**Hand-over note: automatic stir-fry machine**

The customer is a specialist maker of kitchen equipment who sells through dealers to noodle bars and canteens. They can't find enough wok cooks. They want a countertop induction machine that stirs the food in a wok by itself, while one person looks after several machines. Volume: 1,500 a year.

**Cooking**
- 1 kg of food a batch, including sticky rice. It must be stirred everywhere in the wok, the middle too.
- 220 V, 3.5 kW, from a 16 A outlet.
- Five stirring speeds, up to 60 rounds of the wok a minute. Heat in ten steps, and eight cooking times at one press each.
- The cook lifts the wok out by its handle and serves from it.

**Opening**
- Whatever covers the wok opens with one hand, at no more than 20 N, and stays where it is let go.
- Stirring stops when it opens.

**Room**
- No wider than 420 mm. The machines stand side by side.
- No higher than 500 mm closed. There is a shelf 700 mm above the counter, and it must open under that.
- 700 mm from front to back when open. Only the wok's handle may stick out further.
- No more than 20 kg, so that one fitter can set it down.

**Surroundings**
- Kitchen air up to 45 °C, with steam and oil mist, all day. The body is wiped, not hosed. IP20.
- Everything that touches food comes off without tools for washing.
- Electrical safety to IEC 60335-1.

**Dealers**
- Their fitters carry ordinary hand tools. They must be able to change the stirring motor and reach the electronics on site.

---

## What a batch asks of the machine

One kilogram of food weighs 10 N. For sticky rice I allow a drag equal to that weight, at the fastest point of the stirrer. The wok is 296 mm across and 80 mm deep and holds about 4 litres, which leaves room to toss the food. At 220 V, 3,500 W draws 16 A, all that the outlet gives, so the cord has 2.5 mm² cores.

## Reaching the middle, and getting out of the wok

| Choice | Option | Result |
|---|---|---|
| Stirring | One paddle on the wok's axis | Simple, but its speed at the centre is zero, so food burns there |
| | **Blades on a planet shaft** | Chosen: they cross the centre at 0.7 m/s at full speed |
| Opening | Head swings sideways | The blades reach 76 mm below the rim, so it must rise first: two motions |
| | Head rises straight up | The shelf allows 249 mm, which leaves 173 mm under the blades, with a dripping lid over the wok |
| | **Head tilts back on a hinge** | Chosen: one motion, and the wok lifts out toward the front |

The hinge lies 199 mm behind the wok's axis and 256 mm above the counter. From there the front blade's outer edge moves forward by at most 0.24 mm for each millimetre that it rises. The wok's wall leans out by 17 degrees, or 0.31 mm per millimetre, so the blade clears it.

## Torque at the blades

A planet of 22 teeth rolls round a fixed gear of 48, module 1.5, at 52.5 mm from the axis. The planet shaft makes 1 + 48/22 = 3.18 turns an orbit. A blade's tip is 86.8 mm from that shaft, so the motor feels it at a lever of 52.5 + 3.18 × 86.8 = 329 mm, not at the wok's radius.

- Needed: 10 N × 0.329 m = 3.3 N m.
- Available: 5 N m at 60 rpm from a 42 mm, 24 V planetary gear motor. Its driver limits it to 6.4 N m.
- If a tip jams on its inner pass, the lever is 224 mm and the force 6.4 / 0.224 = 29 N. The planet gear then pushes with 29 × 86.8 / 16.5 = 153 N, and the upper planet bearing, the most loaded one, takes (29 × 24 + 153 × 12) / 7 + 153 − 29 = 490 N. A 608 bearing bears about 1.3 kN at rest. Lower on the blade and nearer the planet shaft the lever is shorter and a jam pushes harder: at the foot, 44 mm from the shaft, with 6.4 / 0.087 = 73 N. The bearing then takes (73 × 96 + 195 × 12) / 7 + 195 − 73 = 1,460 N, which is too much, and nearer the shaft it takes still more. Larger bearings, set further apart, and a lower limit on the motor must be worked out.

The blades follow floor and wall at 2 mm, opening to about 3 mm at the very centre. If they ended below the bar, the top 21 mm of the wall wouldn't be swept. So they rise past the bar's ends to 76 mm above the wok's underside, just below the rounding of its lip. They are PTFE, which spares the wok's lining.

The motor stands upright in the arm's front end, under a screwed cap. A phenolic plate separates it from the bearing housing, which hangs in the steam. Lip seals close the gear chamber at the neck and at the planet shaft.

## A head that stays where it is let go

The head weighs about 3.7 kg, with its centre 168 mm in front of the hinge: 3.7 × 9.81 × 0.168 = 6.1 N m when shut. A torsion spring of 4 mm wire, 19 mm mean diameter and 13 coils, wound by 88 degrees, gives (with half a coil more for its bending legs) 206,000 × 4⁴ / (64 × 19 × 13.5) × 1.54 = 4.9 N m. Disc springs press the arm's cheeks onto the bush flanges for an estimated 2.3 N m of friction. The unbalanced rest is 1.2 N m shut and 1.6 N m the other way when raised, so friction holds it.

The strap is 337 mm from the hinge. Lifting takes (1.2 + 2.3) / 0.337 = 10 N, and closing from the top about 12 N.

Two screws in the post stop the shut head and set the blade gap. Beside them a plunger switch carries the motor's current. It opens after 0.7 mm, when the lid's front edge has risen about 10 mm.

## Keeping a loose wok over the coil

The wok rests on 4 mm glass, with the coil 7.5 mm below the glass's upper face. Two brackets end in arcs 0.3 mm off the wok's wall, and ramps in the lid's skirt guide its rim to within 0.6 mm. The wok's flat is 196 mm across and covers the 190 mm coil.

A 120 mm fan under a duct cools the inverter's heat sink and the coil. If 5% of the power is lost, 175 W warms half the fan's free flow (0.019 m³/s) by 175 / (1,200 × 0.019) = 8 K.

## Pieces and processes at 1,500 a year

Most sheet parts are cut and folded without dies of their own. Moulds are kept for shapes that sheet can't give.

| Pieces | Material | Process | What it asks of the shape |
|---|---|---|---|
| Shell, sides, floor, duct | 304, 1 and 1.5 mm | Laser, brake | Straight folds; clinch nuts, as the sheet is too thin to tap |
| Arm, strap | 304, 1.5 to 3 mm | Laser, brake, rolled nose, welded | Flat cheeks over the edges of top and floor |
| Post | 304 tube 80 × 30 × 2 | Sawn, drilled, welded to its foot | Room inside for spring and wires |
| Wok | Three-ply: 430, aluminium, 304 | Spun, PTFE lined | Round, with open corners |
| Wok handle | 304 | Investment cast | Hollow grip, with core openings below |
| Lid and its centre | PPSU | Moulded | Draft; windows over the bayonet lugs |
| Cap | PA6-GF30 | Moulded, thread cut | Tapered wall |
| Carrier | Aluminium A380 | Die cast, bored, PTFE coated | Draft; bearing bores cut afterwards |
| Bearing housing | Aluminium 6061 | Turned | Blind threads, so no steam passes |
| Gears | 16MnCr5 | Hobbed, hardened, ground | Open tooth ends |
| Blades | PTFE | Milled | Flat plate, clamped by a tapped steel strip |
| Hob rim, keypad, hub ring | Silicone | Moulded | Lips and beads that seal |

Bought: gear motor, fan, coil, glass, bearings, seals, switches, 24 V supply and power semiconductors.

## Panel and wires

A six-position switch gives off and five speeds. An encoder sets the heat, shown by ten lamps. Eight keys in a row set the times, and two more stand beside the display.

Motor and earth leads run up inside the post, past the hinge beside the spring, and along the arm. The leads from the shell to the floor have slack at the right edge.

## Assembly and service

The housing is welded, then takes hob, post and panel. The floor is built up with fan, inverter, supply and coil, and goes in from below with eight M4 screws. The head is pinned to the post in its raised position, where the spring is nearly slack.

To change the motor, the fitter takes off stirrer and lid, unscrews the cap, pulls off the leads and undoes three M4 screws. With the head raised, the drive then comes out of the arm's underside. Three M3 screws free the motor with its plate. For the electronics, the machine lies on its right side and the floor folds out with its wires on.

## Check against the brief

| Target | Verdict |
|---|---|
| 1 kg, sticky rice | 3.3 of 5 N m by calculation; to be tested |
| Stirred everywhere, the middle too | Met: swept up to 76 mm above the wok's underside, at a gap of 2 to 3 mm; from 77 mm the wall rounds into the lip |
| 220 V, 3.5 kW, 16 A | To be tested: the hob alone would draw 15.9 A at full heat, so the controller takes the stirrer's 0.4 A off it and leaves it 15.5 A |
| Five speeds, 60 a minute; ten heat steps; eight times | Met: five switch positions besides off, 60 rpm at 5 N m; ten lamps; eight keys |
| Wok lifts out by its handle | Met: the raised blades stay over 50 mm above its rim, and 50 mm of lift frees it from the brackets |
| Opens at 20 N or less, stays put | 10 to 12 N estimated; friction to be tested |
| Stirring stops on opening | The motor's current is cut at about 10 mm; how far the stirrer runs on is to be tested |
| 420 wide | Met: 380, with the wok's handle to the front |
| 500 closed, 700 open | Met: 451 and 608 |
| 700 deep when open | Met: 606 |
| 20 kg | About 16 kg estimated; to be weighed |
| 45 °C, steam and oil | To be tested; at rated load the motor leaves 67 − 31 = 36 W under its closed cap, and a way out for that heat has to be worked out first |
| IP20 | Met with the lid on: the widest slot, for the spring in the post, is 8 mm, under the 12.5 mm of IP20 |
| Food parts off without tools | Partly missed: stirrer, lid and wok come off (wing nut, 30 degree twist, loose), but the carrier and the lid's centre, which splashes can reach, stay on and are wiped. They need a splash cover that comes off by hand; its room above the stirrer is to be worked out |
| IEC 60335-1 | Missed with the lid left off, see below; the rest is to be tested |
| Hand tools only | Met: hex keys for the motor, a cross-head screwdriver for the floor |

Weak spots:
- The lid's steam slots are only 6 mm wide, as in the base. The blades' tops pass 59 mm below them, and through 14 mm the 12 mm test finger, which is 80 mm long, could reach them. If all 3,500 W made steam, 2.6 litres a second would leave through the slots' 20 cm² at 1.3 m/s; whether it gets out well enough is to be tested.
- With the lid left off after washing, the stirrer still runs, in an open wok. A switch must keep it still until the lid is on; a place for it where a finger can't press it has to be worked out.
- Nothing locks the wok against turning. The stirrer reverses every few turns; otherwise the wok could creep until its handle meets the strap or a bracket. Whether reversing is enough is to be tested.
- The stop screws sit 32 mm from the hinge and the front blades 339 mm, so an error at the screws grows tenfold: about 0.2 mm uses up the 2 mm blade gap. A way to set them that closely has to be worked out.
- The spring's wire reaches 930 MPa when shut (32 × 4,930 / (π × 4³) × 1.19), close to its fatigue limit. If it breaks, the head drops on the cook's hands unless it is well past half open. The wire must be thicker, and room in the post for the extra coils has to be worked out.
- The raised head reaches 96 mm behind the housing, so the machine can't stand tight against a wall.
- There is no emergency button, and the mains switch is at the rear, behind the hot wok. The switch must move to the front, where the panel has to make room for it.

Open points, which the model below doesn't have yet:
- Needed before release: lid switch, mains switch, spring, splash cover, relief for the planet bearings, cooling for the motor and a way to set the stop screws.

design.py (build123d, millimetres) builds the pieces and their assembly, and ends with product, the parts list, where each made piece names the folder of its shop programs. Its other words: bodies: what moves as one, the first standing still; joins: how the copies of a body hold; joints: a tree, each at 0 in the pose drawn; holds_by: the pair that keeps a setting, or hand, or load; stops: copies that meet at the end of a range; couples: gears, screws, belts and cables; followers: pushed along until they touch; springs: their two ends; cables: drawn only; order: each copy with the way it comes from, and how far; show: about six seconds of the product at work; carries: the load of its use; yearly: how many are made in a year; spec: the ratings, loads, sizes and flows of such a product; drives: what moves each axis; tools: tool points with their payload. Part 1 of 4:

FILE: design.py
"""Countertop induction stir-fry machine, 220 V 3.5 kW, with a lifting head and a planetary stirrer."""

import functools
import math

from build123d import *


sin = lambda degrees: math.sin(math.radians(degrees))
cos = lambda degrees: math.cos(math.radians(degrees))
tan = lambda degrees: math.tan(math.radians(degrees))
polar = lambda r, degrees: (r * cos(degrees), r * sin(degrees))
corners = lambda x, y: [(sx * x, sy * y) for sx in (-1, 1) for sy in (-1, 1)]
UP, DOWN = (Align.CENTER, Align.CENTER, Align.MIN), (Align.CENTER, Align.CENTER, Align.MAX)

CLEAR = {3: 3.4, 4: 4.5, 5: 6, 6: 6.6, 8: 8.5}  # clearance holes
PITCH = {3: 0.5, 4: 0.7, 5: 0.8, 6: 1, 8: 1.25}
CLINCH = {3: (4.2, 6.3, 1.5), 4: (5.4, 7.9, 2)}  # self-clinching nuts: shank, body, height
SUNK = {2.9: 5.5, 3: 6.72, 4: 8.96}  # heads of ISO 14586 and ISO 10642
LOCK_WASHER = {4: (4.1, 7.6, 0.9)}  # DIN 127 B: bore, outside, thickness

VOLTS, WATTS = 220, 3500

# Housing: its origin is the middle of the hob, on the deck
WIDTH, NOSE_Y, REAR_Y = 380, -245, 265
DECK_Z, DECK_FRONT_Y = 181, -170
STEP, PANEL_DROP = 24, 117  # the step under the deck's edge, and the sloping panel
SHEET = 1
EDGE_BREAK = 0.3  # sheets too large to tumble have the cut edges that a hand meets broken as they are brushed
FOOT_H, FLOOR_T = 20, 1.5
FLOOR_Z = FOOT_H + FLOOR_T
CASE_H = DECK_Z - FLOOR_Z
SIDE_FLANGE, FLANGE_SETBACK = 18, 1.5
CASE_SCREW_X, CASE_SCREW_YS = 179, (-215, -65, 85, 235)
PANEL_TILT = math.degrees(math.atan2(PANEL_DROP, DECK_FRONT_Y - NOSE_Y))
VENT_W, VENT_L, VENT_PITCH, VENT_COUNT, VENT_DEPTHS = 5, 40, 12, 14, (70, 120)  # exhaust slots in the rear wall
GLAND_AT, ROCKER_AT, EARTH_AT = (130, 115), (130, 55), (162, 80)  # across, and below the deck, on the rear wall
GLAND_HOLE, ROCKER_CUT = 20.2, (28.5, 22)  # M20 gland; 31 x 25 rocker switch

# Hob
HOB_D, HOB_HOLE, HOB_PROUD = 293, 290, 1.5
GLASS_D, GLASS_T = 284, 4
BED_T, LEDGE_BORE, SEAT_D, SEAT_RELIEF = 1, 266, 332, 7  # silicone under the glass, and the ring that carries it
LEDGE_DEPTH = GLASS_T + BED_T - HOB_PROUD
BRACKET_T, BRACKET_W, BRACKET_X, BRACKET_END, BRACKET_H = 2, 35, 149, 185, 72
CRADLE_ANGLE, CRADLE_R, CRADLE_GAP = 25, 150, 0.3  # under the lid each bracket ends in an arc that seats the wok's wall, across and fore and aft
BRACKET_RIVETS, RIVET_HOLE = [(159, 0), (178.5, -10.5), (178.5, 10.5)], 4.1

# Control panel: its origin is the middle of the slope, y runs up the slope
OVERLAY_L, OVERLAY_W, OVERLAY_T, OVERLAY_R = 360, 100, 0.8, 6
KNOB_X, KNOB_D, KNOB_SKIRT_D, KNOB_H, KNOB_LIFT = 125, 40, 43, 17, 1.5
KNOB_BORE, KNOB_BORE_DEPTH, KNOB_ROOM_D, KNOB_ROOM_H, KNOB_SCREW_Z = 6.05, 13.5, 20, 5, 9
KNOB_MARK_D, KNOB_MARK_Z, KNOB_MARK_DEPTH = 2, 12, 0.8
KNOB_SKIRT_H, POINTER_R, POINTER_W, POINTER_ANGLE = 3, 23.5, 3, -60  # a nose on the skirt, under the mark
SPEED_STEP, SPEEDS, SPEED_SET = 36, 5, 3
TICK_R, TICK_L = 26, 4
KEY_D, KEY_HOLE, KEY_PROUD, KEY_PITCH, KEY_ROW_Y, STEP_KEY_X = 15.6, 16.2, 1.8, 22.3, -31.5, 60
KEYS = [((k - 3.5) * KEY_PITCH, KEY_ROW_Y) for k in range(8)] + [(-STEP_KEY_X, 0), (STEP_KEY_X, 0)]
LEVEL_PITCH, LEVEL_Y, LEVEL_D, LAMP_Y, LAMP_HOLE = 17.4, 33.5, 14, 21, 5
LAMP_WINDOW = (170, 9)  # a smoked, diffusing strip, flush in the overlay; each lamp lights it under its ring
LEVEL_XS = [(k - 4.5) * LEVEL_PITCH for k in range(10)]
DISPLAY_Y, DISPLAY_WINDOW, WINDOW_LEDGE = -2.5, (68, 28), 4  # the smoked window lies flush in the overlay, on a ledge of the shell
SWITCH_HOLE, SWITCH_PEG, SWITCH_PEG_HOLE, ENCODER_HOLE = 10.2, 10.5, 3.1, 7.6
THROW_R, FIRST_THROW, COMMON_R, COMMON_ANGLE = 10.75, 36, 5, 180  # the speed switch's lugs: a ring of throws, and the common inside it
BOARD_T, CONTROL_DEPTH = 1.6, 8  # the control board's face lies this far behind the panel's
CONTROL_X, CONTROL_Y = (-104, 146), (-54, 42)
CONTROL_POSTS = [(-98, -20), (-98, 36), (-50, 36), (0, 36), (70, 36), (-56, -46), (0, -46), (56, -46), (98, -20), (140, 20), (140, -20)]
CONTROL_PLUGS = {"head switch": (-86, 33), "motor": (-74, 33), "supply": (-62, 33), "fan": (-40, 33), "hob": (-28.5, 33), "sink": (-17, 33), "link": (20, 33), "speed": (-80, -48)}  # on its back
TWO_PIN_PLUGS = {"supply": (3.96, 11), "motor": (5, 11), "head switch": (3, 10), "fan": (2.5, 7), "sink": (2, 6)}  # pitch and height of JST VH, JST NV, Micro-Fit, JST XH and JST PH: none fits another's socket
MAT_T, MAT_EDGE, MAT_WALL, TACT_H, TACT_GAP = 1, 10.5, 1.5, 5, 0.35

# Wok: its origin is the middle of its underside
WOK_D, WOK_H, WOK_T = 296, 80, 2  # three-ply sheet: 0.5 of 430 outside, 1.1 of aluminium that spreads the heat, 0.4 of 304
WOK_FLAT_R, WOK_CORNER_R, WOK_FLARE, WOK_LIP_R = 98, 30, 17, 2
WOK_TURN = -110.5  # where the handle points
WOK_KNEE = WOK_FLAT_R + WOK_CORNER_R * tan((90 - WOK_FLARE) / 2)  # where floor and wall would meet
WOK_STUD_D, WOK_STUD_L, WOK_STUD_Z, WOK_STUD_ANGLE = 6, 12, 58.5, 11.5  # the handle's studs are clinched flush with the lining, so the blades pass them
EAR_T, EAR_SPAN, EAR_H = 3.5, 72, 16
HANDLE = [(128, 50, 11, 57), (144, 39, 11, 58.5), (160, 25.5, 11, 63), (180, 21.5, 12, 72.5), (200, 25, 15.5, 81), (220, 29, 18.5, 87.5), (240, 32, 21, 93.5), (260, 33.5, 23, 98.5), (280, 33.5, 24, 103),
          (300, 31.5, 23, 107.5), (320, 27.5, 20.5, 111.5), (336, 22, 17, 114.5), (346, 16, 13, 116), (351.5, 8.5, 7, 117)]  # along, width, height, level of the middle
GRIP_WALL, GRIP_HOLLOW = 2.5, (200, 320)  # the grip is cored from here to there, and stays cool
FORK_X, FORK_L, FORK_W = 154, 24, 21
EYE_X, EYE_Z, EYE_ENDS = 336, 114.5, ((-8, 7), (7, 3.5))  # the hanging hole: place and radius of its two ends

# Arm: its origin is on the stirrer's axis, at its underside
ARM_Z, ARM_W, ARM_H, ARM_T, ARM_FLOOR_T = 324, 85, 40, 1.5, 2
NOSE_R, ARM_BACK_Y, LEAN = 47.5, 160, 30
NOSE_ANGLE = math.degrees(math.asin(ARM_W / 2 / NOSE_R))
CREASE_Y = -(NOSE_R - ARM_T) * cos(NOSE_ANGLE)
PIVOT_Z, LIFT = 256, 80
PIVOT_Y = ARM_BACK_Y + (ARM_Z + ARM_H - PIVOT_Z) * tan(LEAN) - ARM_H / 2 / cos(LEAN)
LEG_TAIL = 44  # how far the leg runs on past the pivot
MOTOR_HOLE, CAP_OPENING, ARM_EARTH_AT = 43, 73, polar(29.5, 55)
PEG_D, PEG_HOLE, PEG_R, PEG_ANGLES = 4, 4.3, 35.5, (30, 150, 270)  # pegs of the hub ring clock the lid to the arm
STRAP_W, STRAP_T, STRAP_ANGLE, STRAP_TOP = 21, 3, -45, 5
STRAP_KNEE, STRAP_HEEL, STRAP_DROP = 136, 163, 70
LOBE_AT, LOBE_APART, LOBE_R = 195, 22, 11.5
CAP_D, CAP_H, CAP_TAPER, CAP_R, CAP_WALL = 85, 87, 7, 8, 2.5
CAP_THREAD, CAP_PITCH, CAP_THREAD_Z, CAP_MOUTH = 76, 1.5, (8, 15.5), 79.5  # the cap screws onto a collar; its mouth squeezes a greased O-ring by 12%
CAP_STOCK = 0.5  # moulded onto its foot, and faced off with the gate's vestige
SOCKET_D, SOCKET_BORE, SOCKET_LAND, SOCKET_SPIGOT, RING_Z, RING_CORD, RING_GROOVE = 78.5, 70, 5.5, 3, 3, 2, 2.6  # that collar, and the O-ring in it
HUB_RING_D, HUB_RING_H = 95, 6.5
BEAD_R, BEAD_W, BEAD_H, BORE_BEAD = 39.5, 3, 1, 0.5  # the hub ring's beads are drawn free: one seals on the arm and presses the lid down, one seals on the drive
LID_D, LID_BORE, LID_T, LID_CREST, LID_FLANGE, LID_EDGE = 314, 62.6, 2.5, -3, -58.2, -69
LID_WALL_R, LID_DRAFT, LID_SHOULDER_R, LID_WELL_R = 138.5, 8, 17, 109
LID_RING_R, SLOT_R, SLOT_W, SLOT_ARC, SLOTS = 57, 96, 6, 30, 6  # the steam slots are too narrow for a finger
SEAM_R, SEAM_RIM, SEAM_LAP, SEAM_PLAY = 76.5, 1.8, 2.3, 0.25  # the lid parts from its centre at the outer ring, and passes over the carrier
LUG_ANGLES, LUG_ARC, LUG_H, LID_TWIST, CLICK_H = (0, 120, 240), 16, 2, 30, 0.6  # a bayonet: the lid twists past a click and comes off for washing
RIM_WINDOW = 28  # the centre's rim is open over each lug by this arc, so that lid and lug spring apart at the click
LID_RIB_R, LID_RIB_H, LID_RIB_T, LID_RIB_ANGLES = 148, 12, 1.8, (90, 210, 330)
GUIDE_R, GUIDE_H, GUIDE_T, GUIDE_SLOPE, GUIDES = WOK_D / 2 + 0.6, 2.5, 1.5, 68, 6

# Post and pivot: the origin is the pivot, z runs up the leg and y to its rear
POST_W, POST_D, POST_WALL, POST_REAR, POST_TOP = 80, 30, 2, 16, 10
POST_FRONT = POST_REAR - POST_D
POST_FOOT, POST_FOOT_Y, POST_SCREW_X, POST_SCREW_Y = (110, 44, 5), 241, 48, 14
POST_LENGTH = (PIVOT_Z - DECK_Z - POST_FOOT[2]) / cos(LEAN)  # from the pivot down to the foot
BRACE_L, BRACE_W, BRACE_H, BRACE_T, BRACE_END = WIDTH - 4, 56, 25, 2, 262  # an angle under the deck takes the post's moment to the sides
GROMMET_HOLE, GROMMET_BORE, GROMMET_ROOM = 16, 12, 22  # wide enough for the plugs
PIN_D, PIN_L, PIN_THREAD_L, BUSH_D, DISC_H = 8, 101, 8, 10, 1
SPACER_D, SPACER_WALL, SPACER_L = 13.5, 1.6, POST_W - 2 * POST_WALL - 0.1  # DN8 pipe
STOP_ATS, HEAD_SWITCH_AT, HEAD_SWITCH_D = [(-32.5, -32), (32.5, -32)], (-14, -26), 10  # across the post's front, and along it
PLUNGER_TRAVEL, PLUNGER_SPARE = 1.5, 1.5  # the shut head presses the switch so far, and so much travel is left: the stop screws take the load
RIVET_NUT_HOLE = 6  # for M4
PAD, PAD_Z, STOP_FOOT = (72, 2, 16), -26, 18
LEG_GAP = (POST_REAR + PAD[1] + ARM_T - ARM_H / 2 * cos(LIFT)) / sin(LIFT)  # the leg's rear wall ends here in a foot, which lies flat on the pad when the head is up
SPRING_WIRE, SPRING_D, SPRING_COILS, SPRING_PITCH, SPRING_FREE = 4, 19, 13, 4.2, 88  # a torsion spring round the spacer carries the head; it is wound so far when shut
SPRING_X, SPRING_LEGS = -35, (45, 50)  # where its coils begin; its legs bear on the rear walls of post and leg
SPRING_SLOT, SPRING_SLOT_X, SPRING_SLOT_Z = 8, SPRING_X + SPRING_COILS * SPRING_PITCH, -10  # the upper leg swings through the post's rear wall
SLEEVE_D, SLEEVE_WALL, SLEEVE_L = 18, 2, 16  # keeps the spring in its place
GUARD_X, GUARD_L = 30, 12  # the wires pass the pivot beside the spring

# Drive: levels are below the motor's face, which lies at the arm's underside
BODY_D, PLATE_T, PILOT_D, PILOT_H = 62, 4, 44, 2
MOTOR_BOSS, MOTOR_PCD, MOTOR_SHAFT_D, MOTOR_SHAFT_L = 25, 32, 8, 22  # the face of a 42 mm planetary gear motor
DRIVE_SCREW_R, DRIVE_SCREW_ANGLES, PLATE_SCREW_ANGLES = 26.5, (90, 210, 330), (30, 150, 270)  # the drive hangs on three screws under the cap
FLANGE_D, FLANGE_T, FLANGE_Z = 88, 4.5, -HUB_RING_H - LID_T
NECK_D, GEAR_SEAT_D, GEAR_Z, NECK_END, CHAMBER_D = 45, 32, -25, -45.2, 22.5
MAIN_BEARING, MAIN_BEARING_Z, MAIN_GROOVE = (10, 26, 8, 15.1), -26, (27.2, 1.3)  # 6000: bore, outside, width, inner ring; DIN 472 groove
MAIN_HUB_Z = MAIN_BEARING_Z - 2 * MAIN_BEARING[2]
COUPLING_D, COUPLING_Z, COUPLING_DEPTH, COLLAR_D = 20, -7, 16, 14  # the motor's shaft slips into the main shaft, and draws out again with the motor
MOTOR_KEY, MOTOR_KEY_Z, MOTOR_KEY_TO, KEY_SLOT, KEY_SLOT_Z = (3, 12), -15, 5.2, 3.06, -20.5  # DIN 6885 A 3 x 3 x 12, in a slot through the socket's wall
MAIN_END, MAIN_END_D, CROSS_PIN_Z, CROSS_PIN_D = -60, 9.97, -55, 3
MODULE, FIXED_TEETH, PLANET_TEETH, GEAR_W, BACKLASH = 1.5, 48, 22, 10, 0.12
GEAR_SCREW_R, GEAR_SCREW_ANGLES = 19.25, (0, 120, 240)
OFFSET = MODULE * (FIXED_TEETH + PLANET_TEETH) / 2
ORBIT = -15  # where the planet stands
SPIN = ORBIT * (1 + FIXED_TEETH / PLANET_TEETH) - 1.5 * 360 / PLANET_TEETH  # where the bar points, with the teeth in mesh
CARRIER_D, CARRIER_TOP, CARRIER_FLOOR, CARRIER_BOTTOM = 152, -14.5, -46, -49
COVER_D, COVER_T, COVER_LEDGE, COVER_HOLE, COVER_SCREW_Z, COVER_SCREW_ANGLES = 147, 2.5, -23, 3.2, -19, (60, 180, 300)
COVER_BOSS, COVER_PILOT, COVER_PILOT_DEPTH = (8, 6), 2.3, 8
NECK_SEAL, NECK_SEAL_Z = (45, 62, 8), -16
PLANET_BEARING, PLANET_BEARING_Z, PLANET_GROOVE = (8, 22, 7, 12.5), -38.5, (23, 1.1)  # 608: bore, outside, width, inner ring; DIN 472 groove
PLANET_SEAT_Z = PLANET_BEARING_Z - 2 * PLANET_BEARING[2]
PLANET_GROOVE_ZS = (PLANET_SEAT_Z - PLANET_GROOVE[1], PLANET_BEARING_Z)  # a circlip under the bearings, and one over them
PLANET_BOSS_D, PLANET_BOSS_TOP, PLANET_BOSS_END = 29, -36, -61.5
PLANET_SEAL, PLANET_SEAL_Z, SEAL_LEAD = (12, 22, 7), -54.3, (0.9, 2.5)  # the shaft enters the seal from below, on a cone of 20 degrees to DIN 3760
PLANET_TOP, CLIP_GROOVE = -22.5, (7.6, 0.9)  # DIN 471 groove
KEY, KEY_Z, KEY_SUNK, KEYWAY_TO = (2, 8), -30, 1.2, 5  # DIN 6885 A 2 x 2 x 8
BAR_Z, BAR_FLATS, BAR_THREAD, BAR_THREAD_END, THREAD_RELIEF = -62.5, 8, 6, -74.5, 1.6
BAR_W, BAR_T, BAR_CROWN, BAR_DROP, BAR_REACH = 20, 2.5, 21, 15, 62
TAB_L, TAB_H, BLADE_SCREW_XS, BLADE_SCREW_Z = 20, 21, (47, 57), -29
BLADE_T, BLADE_GAP, BLADE_HEEL, BLADE_H = 6, 2, 22, 76  # the blades reach so far above the wok's underside, just below the rounding of its lip
CLAMP_H, CLAMP_T = 14, 3  # a tapped plate behind each blade spreads the screws' load on the PTFE

# Inside the base: levels are above the floor sheet
FEET = [(x, y) for x in (-152, 152) for y in (-200, 232)]
FLOOR_LIP, FLOOR_LIP_W, FLOOR_PLAY = 12, 340, 2
FAN_Y, FAN_S, FAN_T, FAN_PITCH, FAN_FLANGE = -92, 120, 25, 105, 4  # 120 mm fan
INTAKE_SLOT, INTAKE_PITCH, INTAKE_COUNT = (21, 6), (24, 9.5), (4, 11)
DUCT_W, DUCT_H, DUCT_Y, DUCT_FLANGE, DUCT_SCREW_X, DUCT_SCREW_YS = 126, 55, (-158, -22), 16, 71, (-140, -40)
DUCT_VENTS = [(x, -50) for x in (-30, -15, 0, 15, 30)]  # blow on the coil
FAN_LEAD_AT = (30, FAN_Y)
SINK_Y, SINK_W, SINK_L, SINK_H, SINK_BASE, SINK_FOOT = 85, 118, 210, 45, 6, (12, 5)
FIN_T, FIN_PITCH, FINS, SINK_WALL = 1.6, 8, 13, 3
SINK_SCREWS = corners(65, 85)
POWER_BOARD, POWER_POST_H, POWER_POSTS = (160, 210), 12, [*corners(52, 98), (52, 12), (54, 50)]
BRIDGE_AT, IGBT_ATS, SINK_SENSOR_AT, PAD_T = (-36, -24), [(12, 18), (36, 18)], (20, 34), 0.3  # on the sink
POWER_PLUGS = {"live": (72, 86), "neutral": (72, 65), "coil out": (27, -22), "coil back": (0, -79), "link": (48, 36), "supply": (-71, 49.5)}
CT_AT, CT_CASE, CT_BORE, CT_Z, CT_PINS, CT_PIN_HOLE = (67, 22), (21.6, 10), 9, 11, 8.4, 1.1  # the current transformer, which a lead of the coil passes through
BRIDGE_LEGS, IGBT_LEGS, LEG_ROW, LEG_HOLE = (-12.5, -2.5, 5, 12.5), (-5.45, 0, 5.45), -21, 1.5  # GBJ (+ ~ ~ -) and TO-247 (G C E) cases, marked face up
BRIDGE_HOLES = [(BRIDGE_AT[0] - leg, BRIDGE_AT[1] - LEG_ROW) for leg in BRIDGE_LEGS]  # the rectifier's legs point to the rear, the IGBTs' to the front
IGBT_HOLES = [[(x + leg, y + LEG_ROW) for leg in IGBT_LEGS] for x, y in IGBT_ATS]
COIL_D, COIL_BORE, COIL_T, COIL_GAP, MICA_T = 190, 46, 5, 7.5, 0.5
COIL_Z = DECK_Z + HOB_PROUD - COIL_GAP - COIL_T
FORMER_R, FORMER_T, FORMER_RIB, FORMER_EAR_T, SENSOR_BORE = 98.2, 2, 6, 3, 16
FORMER_FILLET, FORMER_SPOKE, FORMER_EAR_W = FORMER_T / 2, 4, 16
FERRITE, FERRITE_R, FERRITES = (60, 15, 5), 60, 6
COIL_POST_R, COIL_POST_ANGLES, COIL_POST_D, COIL_POST_TAP = 108, (30, 150, 210, 330), 10, 13
COIL_POSTS = [polar(COIL_POST_R, a) for a in COIL_POST_ANGLES]
COIL_POST_L = COIL_Z - FORMER_EAR_T - FLOOR_Z
HOLDER_D, HOLDER_HEAD, HOLDER_H, HOLDER_ROOM, HOLDER_LIFT = 38, 20, COIL_T + COIL_GAP - GLASS_T, 2.5, 0.7  # a silicone bell, drawn free: it is so much too tall at its foot and under the sensors
HOLDER_PEG_D, HOLDER_PEG_R = 3, 17  # two pegs seat it in the coil former
SENSOR_D, SENSOR_L, SENSOR_APART, MICA_BORE = 4, 11, 7, 36
SUPPLY_AT, SUPPLY_HOLES = (-122, 136), corners(52.5, 38.5)
SUPPLY_SCREW_IN, SUPPLY_WASHER = 2, (3.2, 7, 0.5)  # a screw may enter the supply's base so far; ISO 7089 washers keep the tips off its live parts
STRIP_AT, STRIP_PITCH = (150, 150), 11.5
CLIP_S, CLIP_BORE, CLIP_H = 19, 12, 8  # adhesive cable clips
RIGHT_CLIP, FLOOR_CLIP, LEFT_CLIP_YS, LEFT_CLIP_Z = (-145, 62), (158, -10), (-70, 130), 128


def outline(points, plane=Plane.XY):
    """A sketch through corners (x, y), or (x, y, radius) where they are round."""
    with BuildSketch(plane) as sketch:
        with BuildLine():
            Polyline(*[p[:2] for p in points], close=True)
        make_face()
        for x, y, radius in (p for p in points if len(p) == 3):
            fillet(sketch.vertices().sort_by_distance((x, y, 0))[0], radius)
    return sketch.sketch


def folded(line, thick, plane=Plane.XY):
    """The section of a wall that lies to the left of a line of points (x, y, inside radius)."""
    ways = [Vector(b[0] - a[0], b[1] - a[1]).normalized() for a, b in zip(line, line[1:])]
    near, far = [], []
    for point, a, b in zip(line, ways[:1] + ways, ways + ways[-1:]):
        over = Vector(-a.Y - b.Y, a.X + b.X) * (thick / (1 + a.dot(b)))
        left = a.cross(b).Z > 0
        near.append((*point[:2], *[r + thick * left for r in point[2:]]))
        far.append((point[0] + over.X, point[1] + over.Y, *[r + thick * (not left) for r in point[2:]]))
    return outline(near + far[::-1], plane)


def teeth(count, plane):
    """An involute spur gear of 20 degrees with a tooth on +x."""
    pitch = MODULE * count / 2
    base, tip, root = pitch * cos(20), pitch + MODULE, pitch - 1.25 * MODULE
    involute = lambda r: math.degrees(math.tan(math.acos(base / r)) - math.acos(base / r))
    half = lambda r: math.degrees((math.pi * MODULE / 2 - BACKLASH) / (2 * pitch)) + involute(pitch) - involute(max(r, base))
    radii = [root + (tip - root) * k / 4 for k in range(5)]
    with BuildSketch(plane) as sketch:
        with BuildLine():
            for a in (360 * k / count for k in range(count)):
                Spline(*[polar(r, a - half(r)) for r in radii])
                RadiusArc(polar(tip, a - half(tip)), polar(tip, a + half(tip)), -tip)
                Spline(*[polar(r, a + half(r)) for r in radii])
                RadiusArc(polar(root, a + half(root)), polar(root, a + 360 / count - half(root)), -root)
        make_face()
    return sketch.sketch


def on_leg(rear, up):
    """A point of the leg, given from the pivot, as (y, z) of the arm."""
    return PIVOT_Y + rear * cos(LEAN) - up * sin(LEAN), PIVOT_Z - ARM_Z + rear * sin(LEAN) + up * cos(LEAN)


wok_r = lambda z, off=0: WOK_KNEE + z * tan(WOK_FLARE) + off / cos(WOK_FLARE)  # the wall's radius, or that of a face off it
PANEL = Plane(Location((0, (DECK_FRONT_Y + NOSE_Y) / 2, -STEP - PANEL_DROP / 2), (PANEL_TILT, 0, 0)))
REAR = Plane((0, REAR_Y, 0), x_dir=(1, 0, 0), z_dir=(0, 1, 0))  # its y runs down from the deck
SHELL_LINE = [(REAR_Y, -CASE_H), (REAR_Y, 0, SHEET), (DECK_FRONT_Y, 0, SHEET), (DECK_FRONT_Y, -STEP, SHEET), (NOSE_Y, -STEP - PANEL_DROP, SHEET), (NOSE_Y, -CASE_H)]
POST_SCREWS = [(x, POST_FOOT_Y + y) for x, y in corners(POST_SCREW_X, POST_SCREW_Y)]
CASE_SCREWS = [(s * CASE_SCREW_X, y) for s in (-1, 1) for y in CASE_SCREW_YS]
DUCT_SCREWS = [(s * DUCT_SCREW_X, y) for s in (-1, 1) for y in DUCT_SCREW_YS]
FAN_SCREWS = [(x, FAN_Y + y) for x, y in corners(FAN_PITCH / 2, FAN_PITCH / 2)]
SUPPLY_SCREWS = [(SUPPLY_AT[0] - y, SUPPLY_AT[1] + x) for x, y in SUPPLY_HOLES]
STRIP_SCREWS = [(STRIP_AT[0] + s * STRIP_PITCH / 2, STRIP_AT[1]) for s in (-1, 1)]
PEGS = [polar(PEG_R, a) for a in PEG_ANGLES]
DRIVE_SCREWS = [polar(DRIVE_SCREW_R, a) for a in DRIVE_SCREW_ANGLES]
PLATE_SCREWS = [polar(DRIVE_SCREW_R, a) for a in PLATE_SCREW_ANGLES]
MOTOR_SCREWS = [polar(MOTOR_PCD / 2, a) for a in range(45, 360, 90)]
GEAR_SCREWS = [polar(GEAR_SCREW_R, a) for a in GEAR_SCREW_ANGLES]
WOK_STUDS = [Rot(0, 0, s * WOK_STUD_ANGLE) * Location((wok_r(WOK_STUD_Z), 0, WOK_STUD_Z), (0, 90 + WOK_FLARE, 0)) for s in (-1, 1)]  # z points out of the wall
COVER_SCREWS = [Rot(0, 0, a) * Location((CARRIER_D / 2, 0, COVER_SCREW_Z), (0, 90, 0)) for a in COVER_SCREW_ANGLES]
KNEE = (on_leg(-ARM_H / 2, 0)[0] + on_leg(-ARM_H / 2, 0)[1] * tan(LEAN), 0)  # the inside corner of arm and leg


# Housing


def make_shell(brushed=True):
    with BuildPart() as shell:
        extrude(folded(SHELL_LINE, SHEET, Plane.YZ), WIDTH / 2 - SHEET, both=True)
        with BuildSketch():
            Circle(HOB_HOLE / 2)
            with Locations(*[(s * x, y) for s in (-1, 1) for x, y in BRACKET_RIVETS]):
                Circle(RIVET_HOLE / 2)
            with Locations(*POST_SCREWS):
                Circle(CLEAR[5] / 2)
            with Locations((0, POST_FOOT_Y)):
                Circle(GROMMET_ROOM / 2)
        extrude(amount=-SHEET, mode=Mode.SUBTRACT)
        with BuildSketch(PANEL):
            with Locations(*KEYS):
                Circle(KEY_HOLE / 2)
            with Locations(*[(x, LAMP_Y) for x in LEVEL_XS]):
                Circle(LAMP_HOLE / 2)
            with Locations((0, DISPLAY_Y)):
                RectangleRounded(*[side - 2 * WINDOW_LEDGE for side in DISPLAY_WINDOW], 1)
            with Locations(*CONTROL_POSTS):
                Circle(CLINCH[3][0] / 2)
            with Locations((-KNOB_X, 0)):
                Circle(SWITCH_HOLE / 2)
            with Locations((-KNOB_X - SWITCH_PEG, 0)):
                Circle(SWITCH_PEG_HOLE / 2)
            with Locations((KNOB_X, 0)):
                Circle(ENCODER_HOLE / 2)
        extrude(amount=-SHEET, mode=Mode.SUBTRACT)
        with BuildSketch(REAR):
            with Locations(*[(0, depth) for depth in VENT_DEPTHS]), GridLocations(VENT_PITCH, 0, VENT_COUNT, 1):
                SlotOverall(VENT_L, VENT_W, rotation=90)
            with Locations(GLAND_AT):
                Circle(GLAND_HOLE / 2)
            with Locations(ROCKER_AT):
                Rectangle(*ROCKER_CUT)
            with Locations(EARTH_AT):
                Circle(2)  # M4 clinch stud
        extrude(amount=-SHEET, mode=Mode.SUBTRACT)
        if brushed:  # the lower edges and the exhaust slots; the other edges lie in welds or under fittings
            slots = [wire for wire in shell.faces().sort_by(Axis.Y)[-1].inner_wires() if abs(wire.center().X) < VENT_PITCH * VENT_COUNT / 2]
            chamfer(shell.edges().filter_by(Axis.X).group_by(Axis.Z)[0] + [edge for wire in slots for edge in wire.edges()], EDGE_BREAK)
    return shell.part


def make_right_side(brushed=True):
    x, low = WIDTH / 2, -CASE_H + 2 * SHEET
    with BuildPart() as side:
        extrude(outline([(REAR_Y, low), (REAR_Y, 0, 2 * SHEET), (DECK_FRONT_Y, 0, 2 * SHEET), SHELL_LINE[3], (*SHELL_LINE[4][:2], 2 * SHEET), (NOSE_Y, low)], Plane.YZ.offset(x)), SHEET, dir=(-1, 0, 0))
        flange = folded([(x - SIDE_FLANGE, -CASE_H), (x, -CASE_H, SHEET), (x, low + 1)], SHEET, Plane.XZ.offset(-NOSE_Y - FLANGE_SETBACK))
        extrude(flange, REAR_Y - NOSE_Y - 2 * FLANGE_SETBACK, dir=(0, 1, 0))
        with Locations(*[(CASE_SCREW_X, y, -CASE_H) for y in CASE_SCREW_YS]):
            Cylinder(CLINCH[4][0] / 2, SHEET, align=UP, mode=Mode.SUBTRACT)
        if brushed:  # the housing's welded corners
            chamfer([e for e in side.faces().sort_by(Axis.X)[-1].edges() if e.center().Z > low + 0.1], EDGE_BREAK)
    return side.part


def make_left_side(brushed=True):
    right = make_right_side(brushed)
    with BuildPart() as side:
        mirror(right, about=Plane.YZ)
    return side.part


SEAT_LINE = [(LEDGE_BORE / 2, -LEDGE_DEPTH - SHEET), (HOB_HOLE / 2 + 3, -LEDGE_DEPTH - SHEET, 2), (HOB_HOLE / 2 + 6, -2 * SHEET, 2), (SEAT_D / 2, -2 * SHEET)]


def make_hob_seat():
    with BuildPart() as seat:
        revolve(folded(SEAT_LINE, SHEET, Plane.XZ), Axis.Z)
        with PolarLocations(BRACKET_RIVETS[0][0], 2):  # room for a rivet of each bracket
            Hole(SEAT_RELIEF / 2, depth=4 * SHEET)
    return seat.part


def make_hob_rim():
    glass, bed = GLASS_D / 2, -LEDGE_DEPTH + BED_T
    with BuildPart() as rim:
        revolve(outline([(LEDGE_BORE / 2 + 1, -LEDGE_DEPTH), (HOB_HOLE / 2, -LEDGE_DEPTH), (HOB_HOLE / 2, 0), (HOB_D / 2, 0), (HOB_D / 2, 0.6), (HOB_HOLE / 2 - 1, HOB_PROUD),
                         (glass, HOB_PROUD), (glass, bed), (LEDGE_BORE / 2 + 1, bed)], Plane.XZ), Axis.Z)
    return rim.part


def make_wok_bracket():
    seat, root, under = wok_r(BRACKET_H - HOB_PROUD) + CRADLE_GAP, BRACKET_X - 1.5 * BRACKET_T, BRACKET_H - BRACKET_T
    with BuildPart() as bracket:
        extrude(folded([(root, under), (BRACKET_X, under, BRACKET_T), (BRACKET_X, 0, BRACKET_T), (BRACKET_END, 0)], BRACKET_T, Plane.XZ), BRACKET_W / 2, both=True)
        fillet(bracket.edges().filter_by(Axis.Z).group_by(Axis.X)[-1], 3)
        with BuildSketch(Plane.XY.offset(under)) as cradle:
            Polygon((0, 0), (root, -root * tan(CRADLE_ANGLE)), (root, root * tan(CRADLE_ANGLE)), align=None)
            Circle(CRADLE_R, mode=Mode.INTERSECT)
            Circle(seat, mode=Mode.SUBTRACT)
            fillet([v for v in cradle.vertices() if v.X < root - 1], 2)
        extrude(amount=BRACKET_T)
        with Locations(*BRACKET_RIVETS):
            Cylinder(RIVET_HOLE / 2, BRACKET_T, align=UP, mode=Mode.SUBTRACT)
    return bracket.part


# Control panel

TICKS = [Location((-KNOB_X, 0), 180 - k * SPEED_STEP) * Pos(TICK_R, 0) for k in range(SPEEDS + 1)]  # off and five speeds


def make_overlay(engraved=True):
    with BuildPart() as overlay:
        with BuildSketch():
            RectangleRounded(OVERLAY_L, OVERLAY_W, OVERLAY_R)
            with Locations(*KEYS):
                Circle(KEY_HOLE / 2, mode=Mode.SUBTRACT)
            with Locations((-KNOB_X, 0), (KNOB_X, 0)):
                Circle(KNOB_D / 2 - 6, mode=Mode.SUBTRACT)
            with Locations((0, DISPLAY_Y)):
                RectangleRounded(*[side + 0.2 for side in DISPLAY_WINDOW], 1.1, mode=Mode.SUBTRACT)
            with Locations((0, LAMP_Y)):
                SlotOverall(*[side + 0.2 for side in LAMP_WINDOW], mode=Mode.SUBTRACT)
        extrude(amount=OVERLAY_T)
        if engraved:
            with BuildSketch(Plane.XY.offset(OVERLAY_T)):
                with Locations(*TICKS):
                    Rectangle(TICK_L, 0.3)
                with Locations(*[(x, LEVEL_Y) for x in LEVEL_XS]):  # the scale of heat levels
                    Circle(LEVEL_D / 2 + 0.15)
                    Circle(LEVEL_D / 2 - 0.15, mode=Mode.SUBTRACT)
            extrude(amount=-0.3, mode=Mode.SUBTRACT)
    return overlay.part


def make_display_window():
    with BuildPart() as window:
        with BuildSketch():
            RectangleRounded(*DISPLAY_WINDOW, 1)
        extrude(amount=OVERLAY_T)
    return window.part


def make_lamp_window():
    with BuildPart() as window:
        with BuildSketch():
            SlotOverall(*LAMP_WINDOW)
        extrude(amount=OVERLAY_T)
    return window.part


def mat_shape(edge, z):
    """The keypad's plan, so far round its keys."""
    end, low, high = KEYS[7][0] + edge, KEY_ROW_Y - edge, KEY_ROW_Y + edge
    right = [(end, low, edge - 7), (end, high, edge - 7), (STEP_KEY_X + edge, high), (STEP_KEY_X + edge, edge, edge - 7), (STEP_KEY_X - edge, edge, edge - 7), (STEP_KEY_X - edge, high)]
    return outline(right + [(-p[0], *p[1:]) for p in right[::-1]], Plane.XY.offset(z))


def make_keypad():
    back, r = -SHEET - MAT_T, KEY_D / 2
    with BuildPart() as keypad:
        extrude(mat_shape(MAT_EDGE, -SHEET), CONTROL_DEPTH - SHEET, dir=(0, 0, -1))
        extrude(mat_shape(MAT_EDGE - MAT_WALL, back), CONTROL_DEPTH, dir=(0, 0, -1), mode=Mode.SUBTRACT)
        with Locations(*[(x, y, -SHEET) for x, y in KEYS]):
            Cylinder(r, SHEET + KEY_PROUD, align=UP)
        fillet(keypad.edges().group_by(Axis.Z)[-1], 1)
        with Locations(*[(x, y, back) for x, y in KEYS]):  # the pips that press the switches
            Cylinder(2, CONTROL_DEPTH + back - TACT_H - TACT_GAP, align=DOWN)
    return keypad.part


KNOB_PROFILE = [(KNOB_SKIRT_D / 2, 0), (KNOB_SKIRT_D / 2, KNOB_SKIRT_H), (KNOB_D / 2, 4.5), (KNOB_D / 2, KNOB_H - 0.6), (KNOB_D / 2 - 0.6, KNOB_H)]


def knob_skirt():
    with BuildSketch() as skirt:
        Rectangle(POINTER_R + 1, POINTER_W, POINTER_ANGLE, align=(Align.MIN, Align.CENTER))
        Circle(POINTER_R, mode=Mode.INTERSECT)
        Circle(KNOB_SKIRT_D / 2)
        fillet([v for v in skirt.vertices() if math.hypot(v.X, v.Y) < POINTER_R - 1 and v.Y < -1], 1.6)
    return skirt.sketch


def make_knob():
    skirt = knob_skirt()
    with BuildPart() as knob:
        revolve(outline([*KNOB_PROFILE, (0, KNOB_H), (0, KNOB_BORE_DEPTH), (KNOB_BORE / 2, KNOB_BORE_DEPTH), (KNOB_BORE / 2, KNOB_ROOM_H), (KNOB_ROOM_D / 2, KNOB_ROOM_H), (KNOB_ROOM_D / 2, 0)], Plane.XZ), Axis.Z)
        with BuildSketch():
            add(skirt)
            Circle(KNOB_D / 2, mode=Mode.SUBTRACT)
        extrude(amount=KNOB_SKIRT_H)
        with Locations(Location((0, 0, KNOB_SCREW_Z), (0, -90, 0))):  # M4 for the set screw
            Cylinder(2, KNOB_D, align=UP, mode=Mode.SUBTRACT)
        with Locations(Rot(0, 0, POINTER_ANGLE) * Location((KNOB_D / 2 - KNOB_MARK_DEPTH, 0, KNOB_MARK_Z), (0, 90, 0))):
            Cylinder(KNOB_MARK_D / 2, 2, align=UP, mode=Mode.SUBTRACT)
    return knob.part


ENCODER_PINS, ENCODER_LUG = [(-2.5, -7.5), (0, -7.5), (2.5, -7.5)], 5.6  # EC11


def make_control_board():
    with BuildPart() as board:
        with BuildSketch():
            with Locations((sum(CONTROL_X) / 2, sum(CONTROL_Y) / 2)):
                Rectangle(CONTROL_X[1] - CONTROL_X[0], CONTROL_Y[1] - CONTROL_Y[0])
            with Locations(*CONTROL_POSTS):
                Circle(1.6, mode=Mode.SUBTRACT)
            with Locations(*[(KNOB_X + x, y) for x, y in ENCODER_PINS]):
                Circle(0.5, mode=Mode.SUBTRACT)
            with Locations((KNOB_X - ENCODER_LUG, 0), (KNOB_X + ENCODER_LUG, 0)):
                Circle(1.3, mode=Mode.SUBTRACT)
        extrude(amount=BOARD_T)
    return board.part


# Wok

WOK_LINE = [(0, 0), (WOK_KNEE, 0, WOK_CORNER_R - WOK_T), (wok_r(WOK_H - WOK_T), WOK_H - WOK_T, WOK_LIP_R), (WOK_D / 2, WOK_H - WOK_T)]


def make_wok():
    with BuildPart() as wok:
        revolve(folded(WOK_LINE, WOK_T, Plane.XZ), Axis.Z)
        with Locations(*WOK_STUDS):
            Cylinder(WOK_STUD_D / 2, 4 * WOK_T, mode=Mode.SUBTRACT)
    return wok.part


def wok_room(off):
    """The half section of all that lies inside a face so far off the wok's wall."""
    return outline([(0, 20), (wok_r(20, off), 20), (wok_r(WOK_H, off), WOK_H), (0, WOK_H)], Plane.XZ)


def eye_shape():
    (a, ra), (b, rb) = EYE_ENDS
    lean = math.degrees(math.asin((ra - rb) / (b - a)))
    touch = lambda x, r, s: (x + r * sin(lean), s * r * cos(lean))
    with BuildSketch(Plane.XY.shift_origin((EYE_X, 0, 0)).offset(EYE_Z)) as eye:
        with BuildLine():
            for s in (-1, 1):
                Line(touch(a, ra, s), touch(b, rb, s))
            ThreePointArc(touch(a, ra, 1), (a - ra, 0), touch(a, ra, -1))
            ThreePointArc(touch(b, rb, 1), (b + rb, 0), touch(b, rb, -1))
        make_face()
    return eye.sketch


def fork_shape():
    with BuildSketch(Plane.XY.offset(WOK_STUD_Z)) as gap:
        with Locations((FORK_X - FORK_L, 0)):
            Ellipse(FORK_L, FORK_W / 2)
    return gap.sketch


def grip_room():
    """The grip's hollow, with the two openings in its underside that the core stands in and is leached through."""
    rows = [row for row in HANDLE if GRIP_HOLLOW[0] <= row[0] <= GRIP_HOLLOW[1]]
    with BuildPart() as room:
        for x, width, height, level in rows:
            with BuildSketch(Plane.YZ.offset(x)):
                with Locations((0, level)):
                    Ellipse(width / 2 - GRIP_WALL, height / 2 - GRIP_WALL)
        loft()
        fillet([edge for face in room.faces().filter_by(GeomType.PLANE) for edge in face.edges()], 2)
        with Locations(*[(row[0], 0, row[3]) for row in (rows[1], rows[-2])]):
            Cylinder(5, 30, align=DOWN)
    return room.part


def make_handle(drilled=True):
    with BuildPart() as ears:
        with BuildSketch(Plane.YZ.offset(WOK_FLAT_R)):
            with Locations((0, WOK_STUD_Z - 0.5)):
                SlotOverall(EAR_SPAN, EAR_H)
        extrude(amount=WOK_H)
        revolve(wok_room(EAR_T), Axis.Z, mode=Mode.INTERSECT)
    with BuildPart() as handle:
        for x, width, height, level in HANDLE:
            with BuildSketch(Plane.YZ.offset(x)):
                with Locations((0, level)):
                    Ellipse(width / 2, height / 2)
        loft()
        add(ears.part)
        add(grip_room(), mode=Mode.SUBTRACT)
        extrude(fork_shape(), EAR_H, both=True, mode=Mode.SUBTRACT)
        revolve(wok_room(0), Axis.Z, mode=Mode.SUBTRACT)
        extrude(eye_shape(), 20, both=True, mode=Mode.SUBTRACT)
        if drilled:
            with Locations(*WOK_STUDS):
                Cylinder(CLEAR[WOK_STUD_D] / 2, 4 * EAR_T, mode=Mode.SUBTRACT)
    return handle.part


# Arm


def nose_trim():
    """What the arm's top and floor lose to the round nose."""
    with BuildSketch() as trim:
        with Locations((0, -(NOSE_R - ARM_T) * cos(math.degrees(math.asin((ARM_W / 2 - ARM_T) / (NOSE_R - ARM_T)))))):
            Rectangle(2 * ARM_W, ARM_W, align=(Align.CENTER, Align.MAX))
        Circle(NOSE_R - ARM_T, mode=Mode.SUBTRACT)
    return trim.sketch


def make_arm_top(brushed=True):
    toe = on_leg(ARM_H / 2 + STOP_FOOT * sin(LIFT), LEG_GAP - STOP_FOOT * cos(LIFT))
    with BuildPart() as top:
        extrude(folded([toe, (*on_leg(ARM_H / 2, LEG_GAP), ARM_T), (ARM_BACK_Y, ARM_H, ARM_T), (-NOSE_R, ARM_H)], ARM_T, Plane.YZ), ARM_W / 2 - ARM_T, both=True)
        fillet([e for e in top.edges() if e.length < 2 * ARM_T and e.center().Y > toe[0] - ARM_T], 4)
        extrude(nose_trim(), ARM_H, mode=Mode.SUBTRACT)
        with Locations((0, 0, ARM_H)):
            Hole(CAP_OPENING / 2, depth=ARM_T)
        if brushed:  # round the foot, and on along both sides
            chamfer(top.edges().filter_by(Axis.X).sort_by(Axis.Y)[-2:], EDGE_BREAK)
    return top.part


def make_arm_floor():
    with BuildPart() as floor:
        extrude(folded([(-NOSE_R, 0), (*KNEE, ARM_FLOOR_T), on_leg(-ARM_H / 2, -LEG_TAIL)], ARM_FLOOR_T, Plane.YZ), ARM_W / 2 - ARM_T, both=True)
        extrude(nose_trim(), ARM_H, mode=Mode.SUBTRACT)
        with BuildSketch():
            Circle(MOTOR_HOLE / 2)
            with Locations(*DRIVE_SCREWS):
                Circle(CLEAR[4] / 2)
            with Locations(*PEGS):
                Circle(PEG_HOLE / 2)
            with Locations(ARM_EARTH_AT):
                Circle(2)  # M4 clinch stud
        extrude(amount=ARM_FLOOR_T, mode=Mode.SUBTRACT)
    return floor.part


def make_arm_cheek(brushed=True):
    with BuildPart() as cheek:
        extrude(outline([(CREASE_Y, 0), (*KNEE, ARM_FLOOR_T), on_leg(-ARM_H / 2, -LEG_TAIL), (*on_leg(ARM_H / 2, -LEG_TAIL), 10), (ARM_BACK_Y, ARM_H, 2 * ARM_T), (CREASE_Y, ARM_H)], Plane.YZ), ARM_T / 2, both=True)
        if brushed:  # all round, but for the seam with the nose
            chamfer([e for face in cheek.faces().filter_by(Plane.YZ) for e in face.edges() if e.center().Y > CREASE_Y + 0.1], EDGE_BREAK)
        with Locations(Location((0, *on_leg(0, 0)), (0, 90, 0))):
            Cylinder(PIN_D / 2 + 0.1, ARM_T, mode=Mode.SUBTRACT)
    return cheek.part


def make_arm_nose():
    with BuildPart() as nose:
        with BuildSketch(Plane.XZ.rotated((0, 0, -90 - NOSE_ANGLE))):
            with Locations((NOSE_R - ARM_T / 2, ARM_H / 2)):
                Rectangle(ARM_T, ARM_H)
        revolve(axis=Axis.Z, revolution_arc=2 * NOSE_ANGLE)
    return nose.part


def make_strap():
    low, start = STRAP_TOP - STRAP_DROP, STRAP_HEEL + 8
    with BuildPart() as strap:
        extrude(folded([(start, low), (STRAP_HEEL, low, STRAP_T), (STRAP_KNEE, STRAP_TOP, STRAP_T), (NOSE_R - 3, STRAP_TOP)], STRAP_T, Plane.XZ), STRAP_W / 2, both=True)
        with BuildSketch(Plane.XY.offset(low)) as tab:  # the finger tab with its two lobes
            with Locations((start, 0)):
                Rectangle(LOBE_AT - start, STRAP_W, align=(Align.MIN, Align.CENTER))
            with Locations((LOBE_AT, -LOBE_APART / 2), (LOBE_AT, LOBE_APART / 2)):
                Circle(LOBE_R)
            fillet([v for v in tab.vertices() if start < v.X < LOBE_AT - LOBE_R / 2], 10)
            fillet([v for v in tab.vertices() if abs(v.Y) < 0.1], 2.5)
        extrude(amount=-STRAP_T)
        Cylinder(NOSE_R, ARM_H, mode=Mode.SUBTRACT)
    return strap.part


SOCKET_TOP = [(CAP_THREAD / 2 - 1, CAP_THREAD_Z[1]), (CAP_THREAD / 2, CAP_THREAD_Z[1] - 1), (CAP_THREAD / 2, SOCKET_LAND), (SOCKET_D / 2 - 0.4, SOCKET_LAND), (SOCKET_D / 2, SOCKET_LAND - 0.4), (SOCKET_D / 2, 0)]
SOCKET_FOOT = [(CAP_OPENING / 2 - 0.6, -SOCKET_SPIGOT), (CAP_OPENING / 2 - 0.2, 0.4 - SOCKET_SPIGOT), (CAP_OPENING / 2 - 0.2, 0)]
SOCKET_RELIEF, CAP_THREAD_END = CAP_THREAD - 2.3, CAP_THREAD_Z[1] + 1.5  # relief to DIN 76


def make_cap_collar():
    """Its origin is on the arm's top."""
    with BuildPart() as collar:
        revolve(outline([(SOCKET_BORE / 2, CAP_THREAD_Z[1]), *SOCKET_TOP, *SOCKET_FOOT[::-1], (SOCKET_BORE / 2, -SOCKET_SPIGOT)], Plane.XZ), Axis.Z)
        for d, low, high in ((CAP_THREAD, RING_Z - RING_GROOVE / 2, RING_Z + RING_GROOVE / 2), (SOCKET_RELIEF, SOCKET_LAND, CAP_THREAD_Z[0] + 0.1)):  # the O-ring's groove; the thread's relief
            revolve(outline([(d / 2, low), (CAP_D / 2, low), (CAP_D / 2, high), (d / 2, high)], Plane.XZ), Axis.Z, mode=Mode.SUBTRACT)
    return collar.part


def cap_room(moulded=False):
    """The cap's hollow: a mouth for the O-ring, the thread, then the cone. The mould leaves stock for the thread and on the foot."""
    r, h, mouth, major = CAP_D / 2 - CAP_WALL, CAP_H - CAP_WALL, CAP_MOUTH / 2, CAP_THREAD / 2
    minor, meets, foot = major - 0.54 * CAP_PITCH, CAP_THREAD_END + 8, -CAP_STOCK * moulded
    bore = [(major, CAP_THREAD_Z[0]), (minor - 0.05, CAP_THREAD_Z[0] + 0.9)] if moulded else [(major, CAP_THREAD_Z[0]), (major, CAP_THREAD_END)]
    with BuildPart() as room:
        revolve(outline([(0, foot), (mouth + 0.02 + (1.4 - foot) * tan(22.5), foot), (mouth + 0.02, 1.4), (mouth - 0.03, SOCKET_LAND + 0.5), *bore, (minor - 0.14, CAP_THREAD_END + 1), (r - meets * tan(CAP_TAPER), meets),
                         (r - h * tan(CAP_TAPER), h, CAP_R - CAP_WALL), (0, h)], Plane.XZ), Axis.Z)
    return room.part


def make_cap(moulded=False):
    r, foot = CAP_D / 2, -CAP_STOCK * moulded
    with BuildPart() as cap:
        revolve(outline([(0, foot), (r - foot * tan(CAP_TAPER), foot), (r - CAP_H * tan(CAP_TAPER), CAP_H, CAP_R), (0, CAP_H)], Plane.XZ), Axis.Z)
        add(cap_room(moulded), mode=Mode.SUBTRACT)
    return cap.part

def make_hub_ring():
    r, bore, grip, low, bead = HUB_RING_D / 2, LID_BORE / 2, BODY_D / 2 - BORE_BEAD, -HUB_RING_H, BEAD_W / 2
    with BuildPart() as ring:
        revolve(outline([(bore, 0), (BEAD_R - bead, 0), (BEAD_R - bead + BEAD_H, BEAD_H), (BEAD_R + bead - BEAD_H, BEAD_H), (BEAD_R + bead, 0), (r, 0, 1), (r, low), (bore, low),
                         (grip, low + 0.8), (grip, low + 1.4), (bore, low + 2.2)], Plane.XZ), Axis.Z)
        with Locations(*[(x, y, ARM_FLOOR_T) for x, y in PEGS]):
            Cylinder(PEG_D / 2, ARM_FLOOR_T + HUB_RING_H + LID_T - 0.5, align=DOWN)
    return ring.part


LID_LINE = [(LID_D / 2, LID_EDGE), (LID_D / 2 - 0.8, LID_FLANGE, 0.8), (LID_WALL_R, LID_FLANGE, 2), (LID_WALL_R - (LID_CREST - LID_FLANGE) * tan(LID_DRAFT), LID_CREST, LID_SHOULDER_R - LID_T),
            (LID_WELL_R + 3.5, LID_CREST, 1), (LID_WELL_R, -HUB_RING_H, 1), (SEAM_R, -HUB_RING_H)]


def ring_part(inner, outer, arc, angles, z):
    """Equal sectors of a ring, about those angles."""
    with BuildSketch(Plane.XY.offset(z)) as sectors:
        for angle in angles:
            Polygon((0, 0), polar(2 * outer, angle - arc / 2), polar(2 * outer, angle + arc / 2), align=None)
        Circle(outer, mode=Mode.INTERSECT)
        Circle(inner, mode=Mode.SUBTRACT)
    return sectors.sketch


CENTRE_R, LUG_R, LID_UNDER = SEAM_R - SEAM_PLAY, SEAM_R + SEAM_LAP, -HUB_RING_H - LID_T


def make_lid_centre():
    """It stays on the drive. The lid lies on its lugs, under its rim."""
    top, inner = -HUB_RING_H, CENTRE_R - SEAM_RIM
    lip, crown = top + SEAM_PLAY, top + SEAM_PLAY + SEAM_RIM
    with BuildPart() as centre:
        revolve(outline([(LID_BORE / 2, LID_UNDER), (CENTRE_R, LID_UNDER), (CENTRE_R, lip), (LUG_R, lip), (LUG_R - 0.1, crown, 0.6), (inner + 0.1, crown, 0.6), (inner, top), (LID_BORE / 2, top)], Plane.XZ), Axis.Z)
        revolve(outline([(LID_RING_R - 0.9, top), (LID_RING_R + 0.9, top), (LID_RING_R + 0.4, top + 0.7), (LID_RING_R - 0.4, top + 0.7)], Plane.XZ), Axis.Z)
        extrude(ring_part(CENTRE_R, LUG_R + 1, RIM_WINDOW, LUG_ANGLES, lip), SEAM_RIM, mode=Mode.SUBTRACT)  # the mould reaches the lugs through the rim
        extrude(ring_part(inner, LUG_R, LUG_ARC, LUG_ANGLES, LID_UNDER - LUG_H), LUG_H)
        with Locations(*PEGS):
            Hole(PEG_HOLE / 2, depth=-LID_UNDER)
    return centre.part


def make_lid():
    top, root, under, skirt = -HUB_RING_H, LID_WALL_R - 2.2, LID_FLANGE - LID_T, LID_D / 2 - LID_T
    knee, toe = under - GUIDE_H, LID_EDGE + 0.6
    with BuildPart() as guides:
        with BuildSketch(Plane.XY.offset(under + 0.5)), PolarLocations(GUIDE_R + 3, GUIDES, 180 / GUIDES):
            Rectangle(10, GUIDE_T)
        extrude(amount=LID_EDGE - under, taper=1)
        revolve(outline([(GUIDE_R - 0.1, under + 0.5), (GUIDE_R, knee), (GUIDE_R + (knee - toe) / tan(GUIDE_SLOPE), toe), (skirt + 0.3, toe), (skirt + 0.3, under + 0.5)], Plane.XZ), Axis.Z, mode=Mode.INTERSECT)
    with BuildPart() as lid:
        revolve(folded(LID_LINE, LID_T, Plane.XZ), Axis.Z)
        add(guides.part)
        for angle in LID_RIB_ANGLES:
            with BuildSketch(Plane.XY.offset(LID_FLANGE - 0.5)):
                with Locations(Location(polar((root + LID_RIB_R) / 2, angle), angle)):
                    Rectangle(LID_RIB_R - root, LID_RIB_T)
            extrude(amount=LID_RIB_H, taper=1)
        with BuildSketch(Plane.XY.offset(top)):
            for middle in range(30, 390, 360 // SLOTS):
                with BuildLine() as arc:
                    CenterArc((0, 0), SLOT_R, middle - SLOT_ARC / 2, SLOT_ARC)
                SlotArc(arc.edge(), SLOT_W)
        extrude(amount=-LID_T, mode=Mode.SUBTRACT)
        extrude(ring_part(SEAM_R - 1, LUG_R + SEAM_PLAY, LUG_ARC + 2, [a - LID_TWIST for a in LUG_ANGLES], LID_UNDER), LID_T, mode=Mode.SUBTRACT)  # notches that pass the lugs
        extrude(ring_part(SEAM_R, LUG_R + 1, 2, [a + LUG_ARC / 2 + 1.2 for a in LUG_ANGLES], LID_UNDER - LUG_H), LUG_H)  # stops
        with BuildSketch(Plane.XY.offset(LID_UNDER)), PolarLocations(LUG_R - 0.6, len(LUG_ANGLES), LUG_ANGLES[0] - LUG_ARC / 2 - 1.2):  # clicks
            Circle(1.5)
        extrude(amount=-CLICK_H, taper=60)
    return lid.part


# Post and pivot


def make_post():
    middle, long = POST_REAR - POST_D / 2, POST_LENGTH + POST_D
    with BuildPart() as post:
        with BuildSketch(Plane.XY.offset(POST_TOP)):
            with Locations((0, middle)):
                RectangleRounded(POST_W, POST_D, 1.5 * POST_WALL)
                RectangleRounded(POST_W - 2 * POST_WALL, POST_D - 2 * POST_WALL, 0.5 * POST_WALL, mode=Mode.SUBTRACT)
        extrude(amount=-long - POST_TOP)
        split(bisect_by=Plane(Location((0, 0, -POST_LENGTH), (-LEAN, 0, 0))), keep=Keep.TOP)
        Cylinder(BUSH_D / 2, POST_W, rotation=(0, 90, 0), mode=Mode.SUBTRACT)
        with BuildSketch(Plane.XZ.offset(-POST_FRONT)):
            with Locations(*STOP_ATS):
                Circle(RIVET_NUT_HOLE / 2)
            with Locations(HEAD_SWITCH_AT):
                Circle(SWITCH_HOLE / 2)
        extrude(amount=-POST_WALL, mode=Mode.SUBTRACT)
        with BuildSketch(Plane.XZ.offset(-POST_REAR)):
            SlotCenterPoint((SPRING_SLOT_X, POST_TOP), (SPRING_SLOT_X, SPRING_SLOT_Z), SPRING_SLOT)
        extrude(amount=POST_WALL, mode=Mode.SUBTRACT)
    return post.part


def make_post_foot(tapped=True):
    with BuildPart() as foot:
        with BuildSketch():
            RectangleRounded(*POST_FOOT[:2], 4)
            Circle(GROMMET_ROOM / 2, mode=Mode.SUBTRACT)
            if tapped:
                with Locations(*corners(POST_SCREW_X, POST_SCREW_Y)):
                    Circle(2.5, mode=Mode.SUBTRACT)  # M5
        extrude(amount=POST_FOOT[2])
    return foot.part


def make_deck_brace():
    """Its origin is under the middle of the post's foot, on its upper face."""
    rear = BRACE_END - POST_FOOT_Y
    with BuildPart() as brace:
        extrude(folded([(rear, 0), (rear - BRACE_W, 0, BRACE_T), (rear - BRACE_W, -BRACE_H)], BRACE_T, Plane.YZ), BRACE_L / 2, both=True)
        with BuildSketch():
            Circle(GROMMET_HOLE / 2)
            with Locations(*corners(POST_SCREW_X, POST_SCREW_Y)):  # wide enough to centre the head over the wok
                Circle(CLEAR[5] / 2)
        extrude(amount=-BRACE_T, mode=Mode.SUBTRACT)
    return brace.part


def make_pivot_spacer():
    with BuildPart() as spacer:
        Cylinder(SPACER_D / 2, SPACER_L)
        Hole(SPACER_D / 2 - SPACER_WALL)
    return spacer.part


def spring_splay(leg, wall):
    """How far a leg of the spring leans to the rear, to reach a wall."""
    return math.degrees(math.asin((wall - SPRING_WIRE / 2) / math.hypot(SPRING_D / 2, leg)) - math.atan2(SPRING_D / 2, leg))


SPRING_SPLAYS = spring_splay(SPRING_LEGS[0], POST_REAR - POST_WALL), spring_splay(SPRING_LEGS[1], ARM_H / 2 - ARM_T)
SPRING_WOUND = 360 * SPRING_COILS - sum(SPRING_SPLAYS)
SPRING_RISE = SPRING_PITCH * SPRING_WOUND / 360
SPRING_TIPS = Pos(SPRING_D / 2, -SPRING_LEGS[0]), Rot(0, 0, SPRING_WOUND) * Pos(SPRING_D / 2, SPRING_LEGS[1], SPRING_RISE)


def make_lift_spring():
    with BuildPart() as spring:
        with BuildLine() as coils:
            Helix(SPRING_PITCH, SPRING_RISE, SPRING_D / 2)
        with BuildSketch(Plane.XZ):
            with Locations((SPRING_D / 2, 0)):
                Circle(SPRING_WIRE / 2)
        sweep(path=coils.line, is_frenet=True)
        for end, leg in zip(spring.faces().filter_by(GeomType.PLANE).sort_by(Axis.Z), SPRING_LEGS):
            extrude(end, leg)
    return spring.part


def make_spring_sleeve():
    with BuildPart() as sleeve:
        Cylinder(SLEEVE_D / 2, SLEEVE_L, align=DOWN)
        Hole(SLEEVE_D / 2 - SLEEVE_WALL)
    return sleeve.part
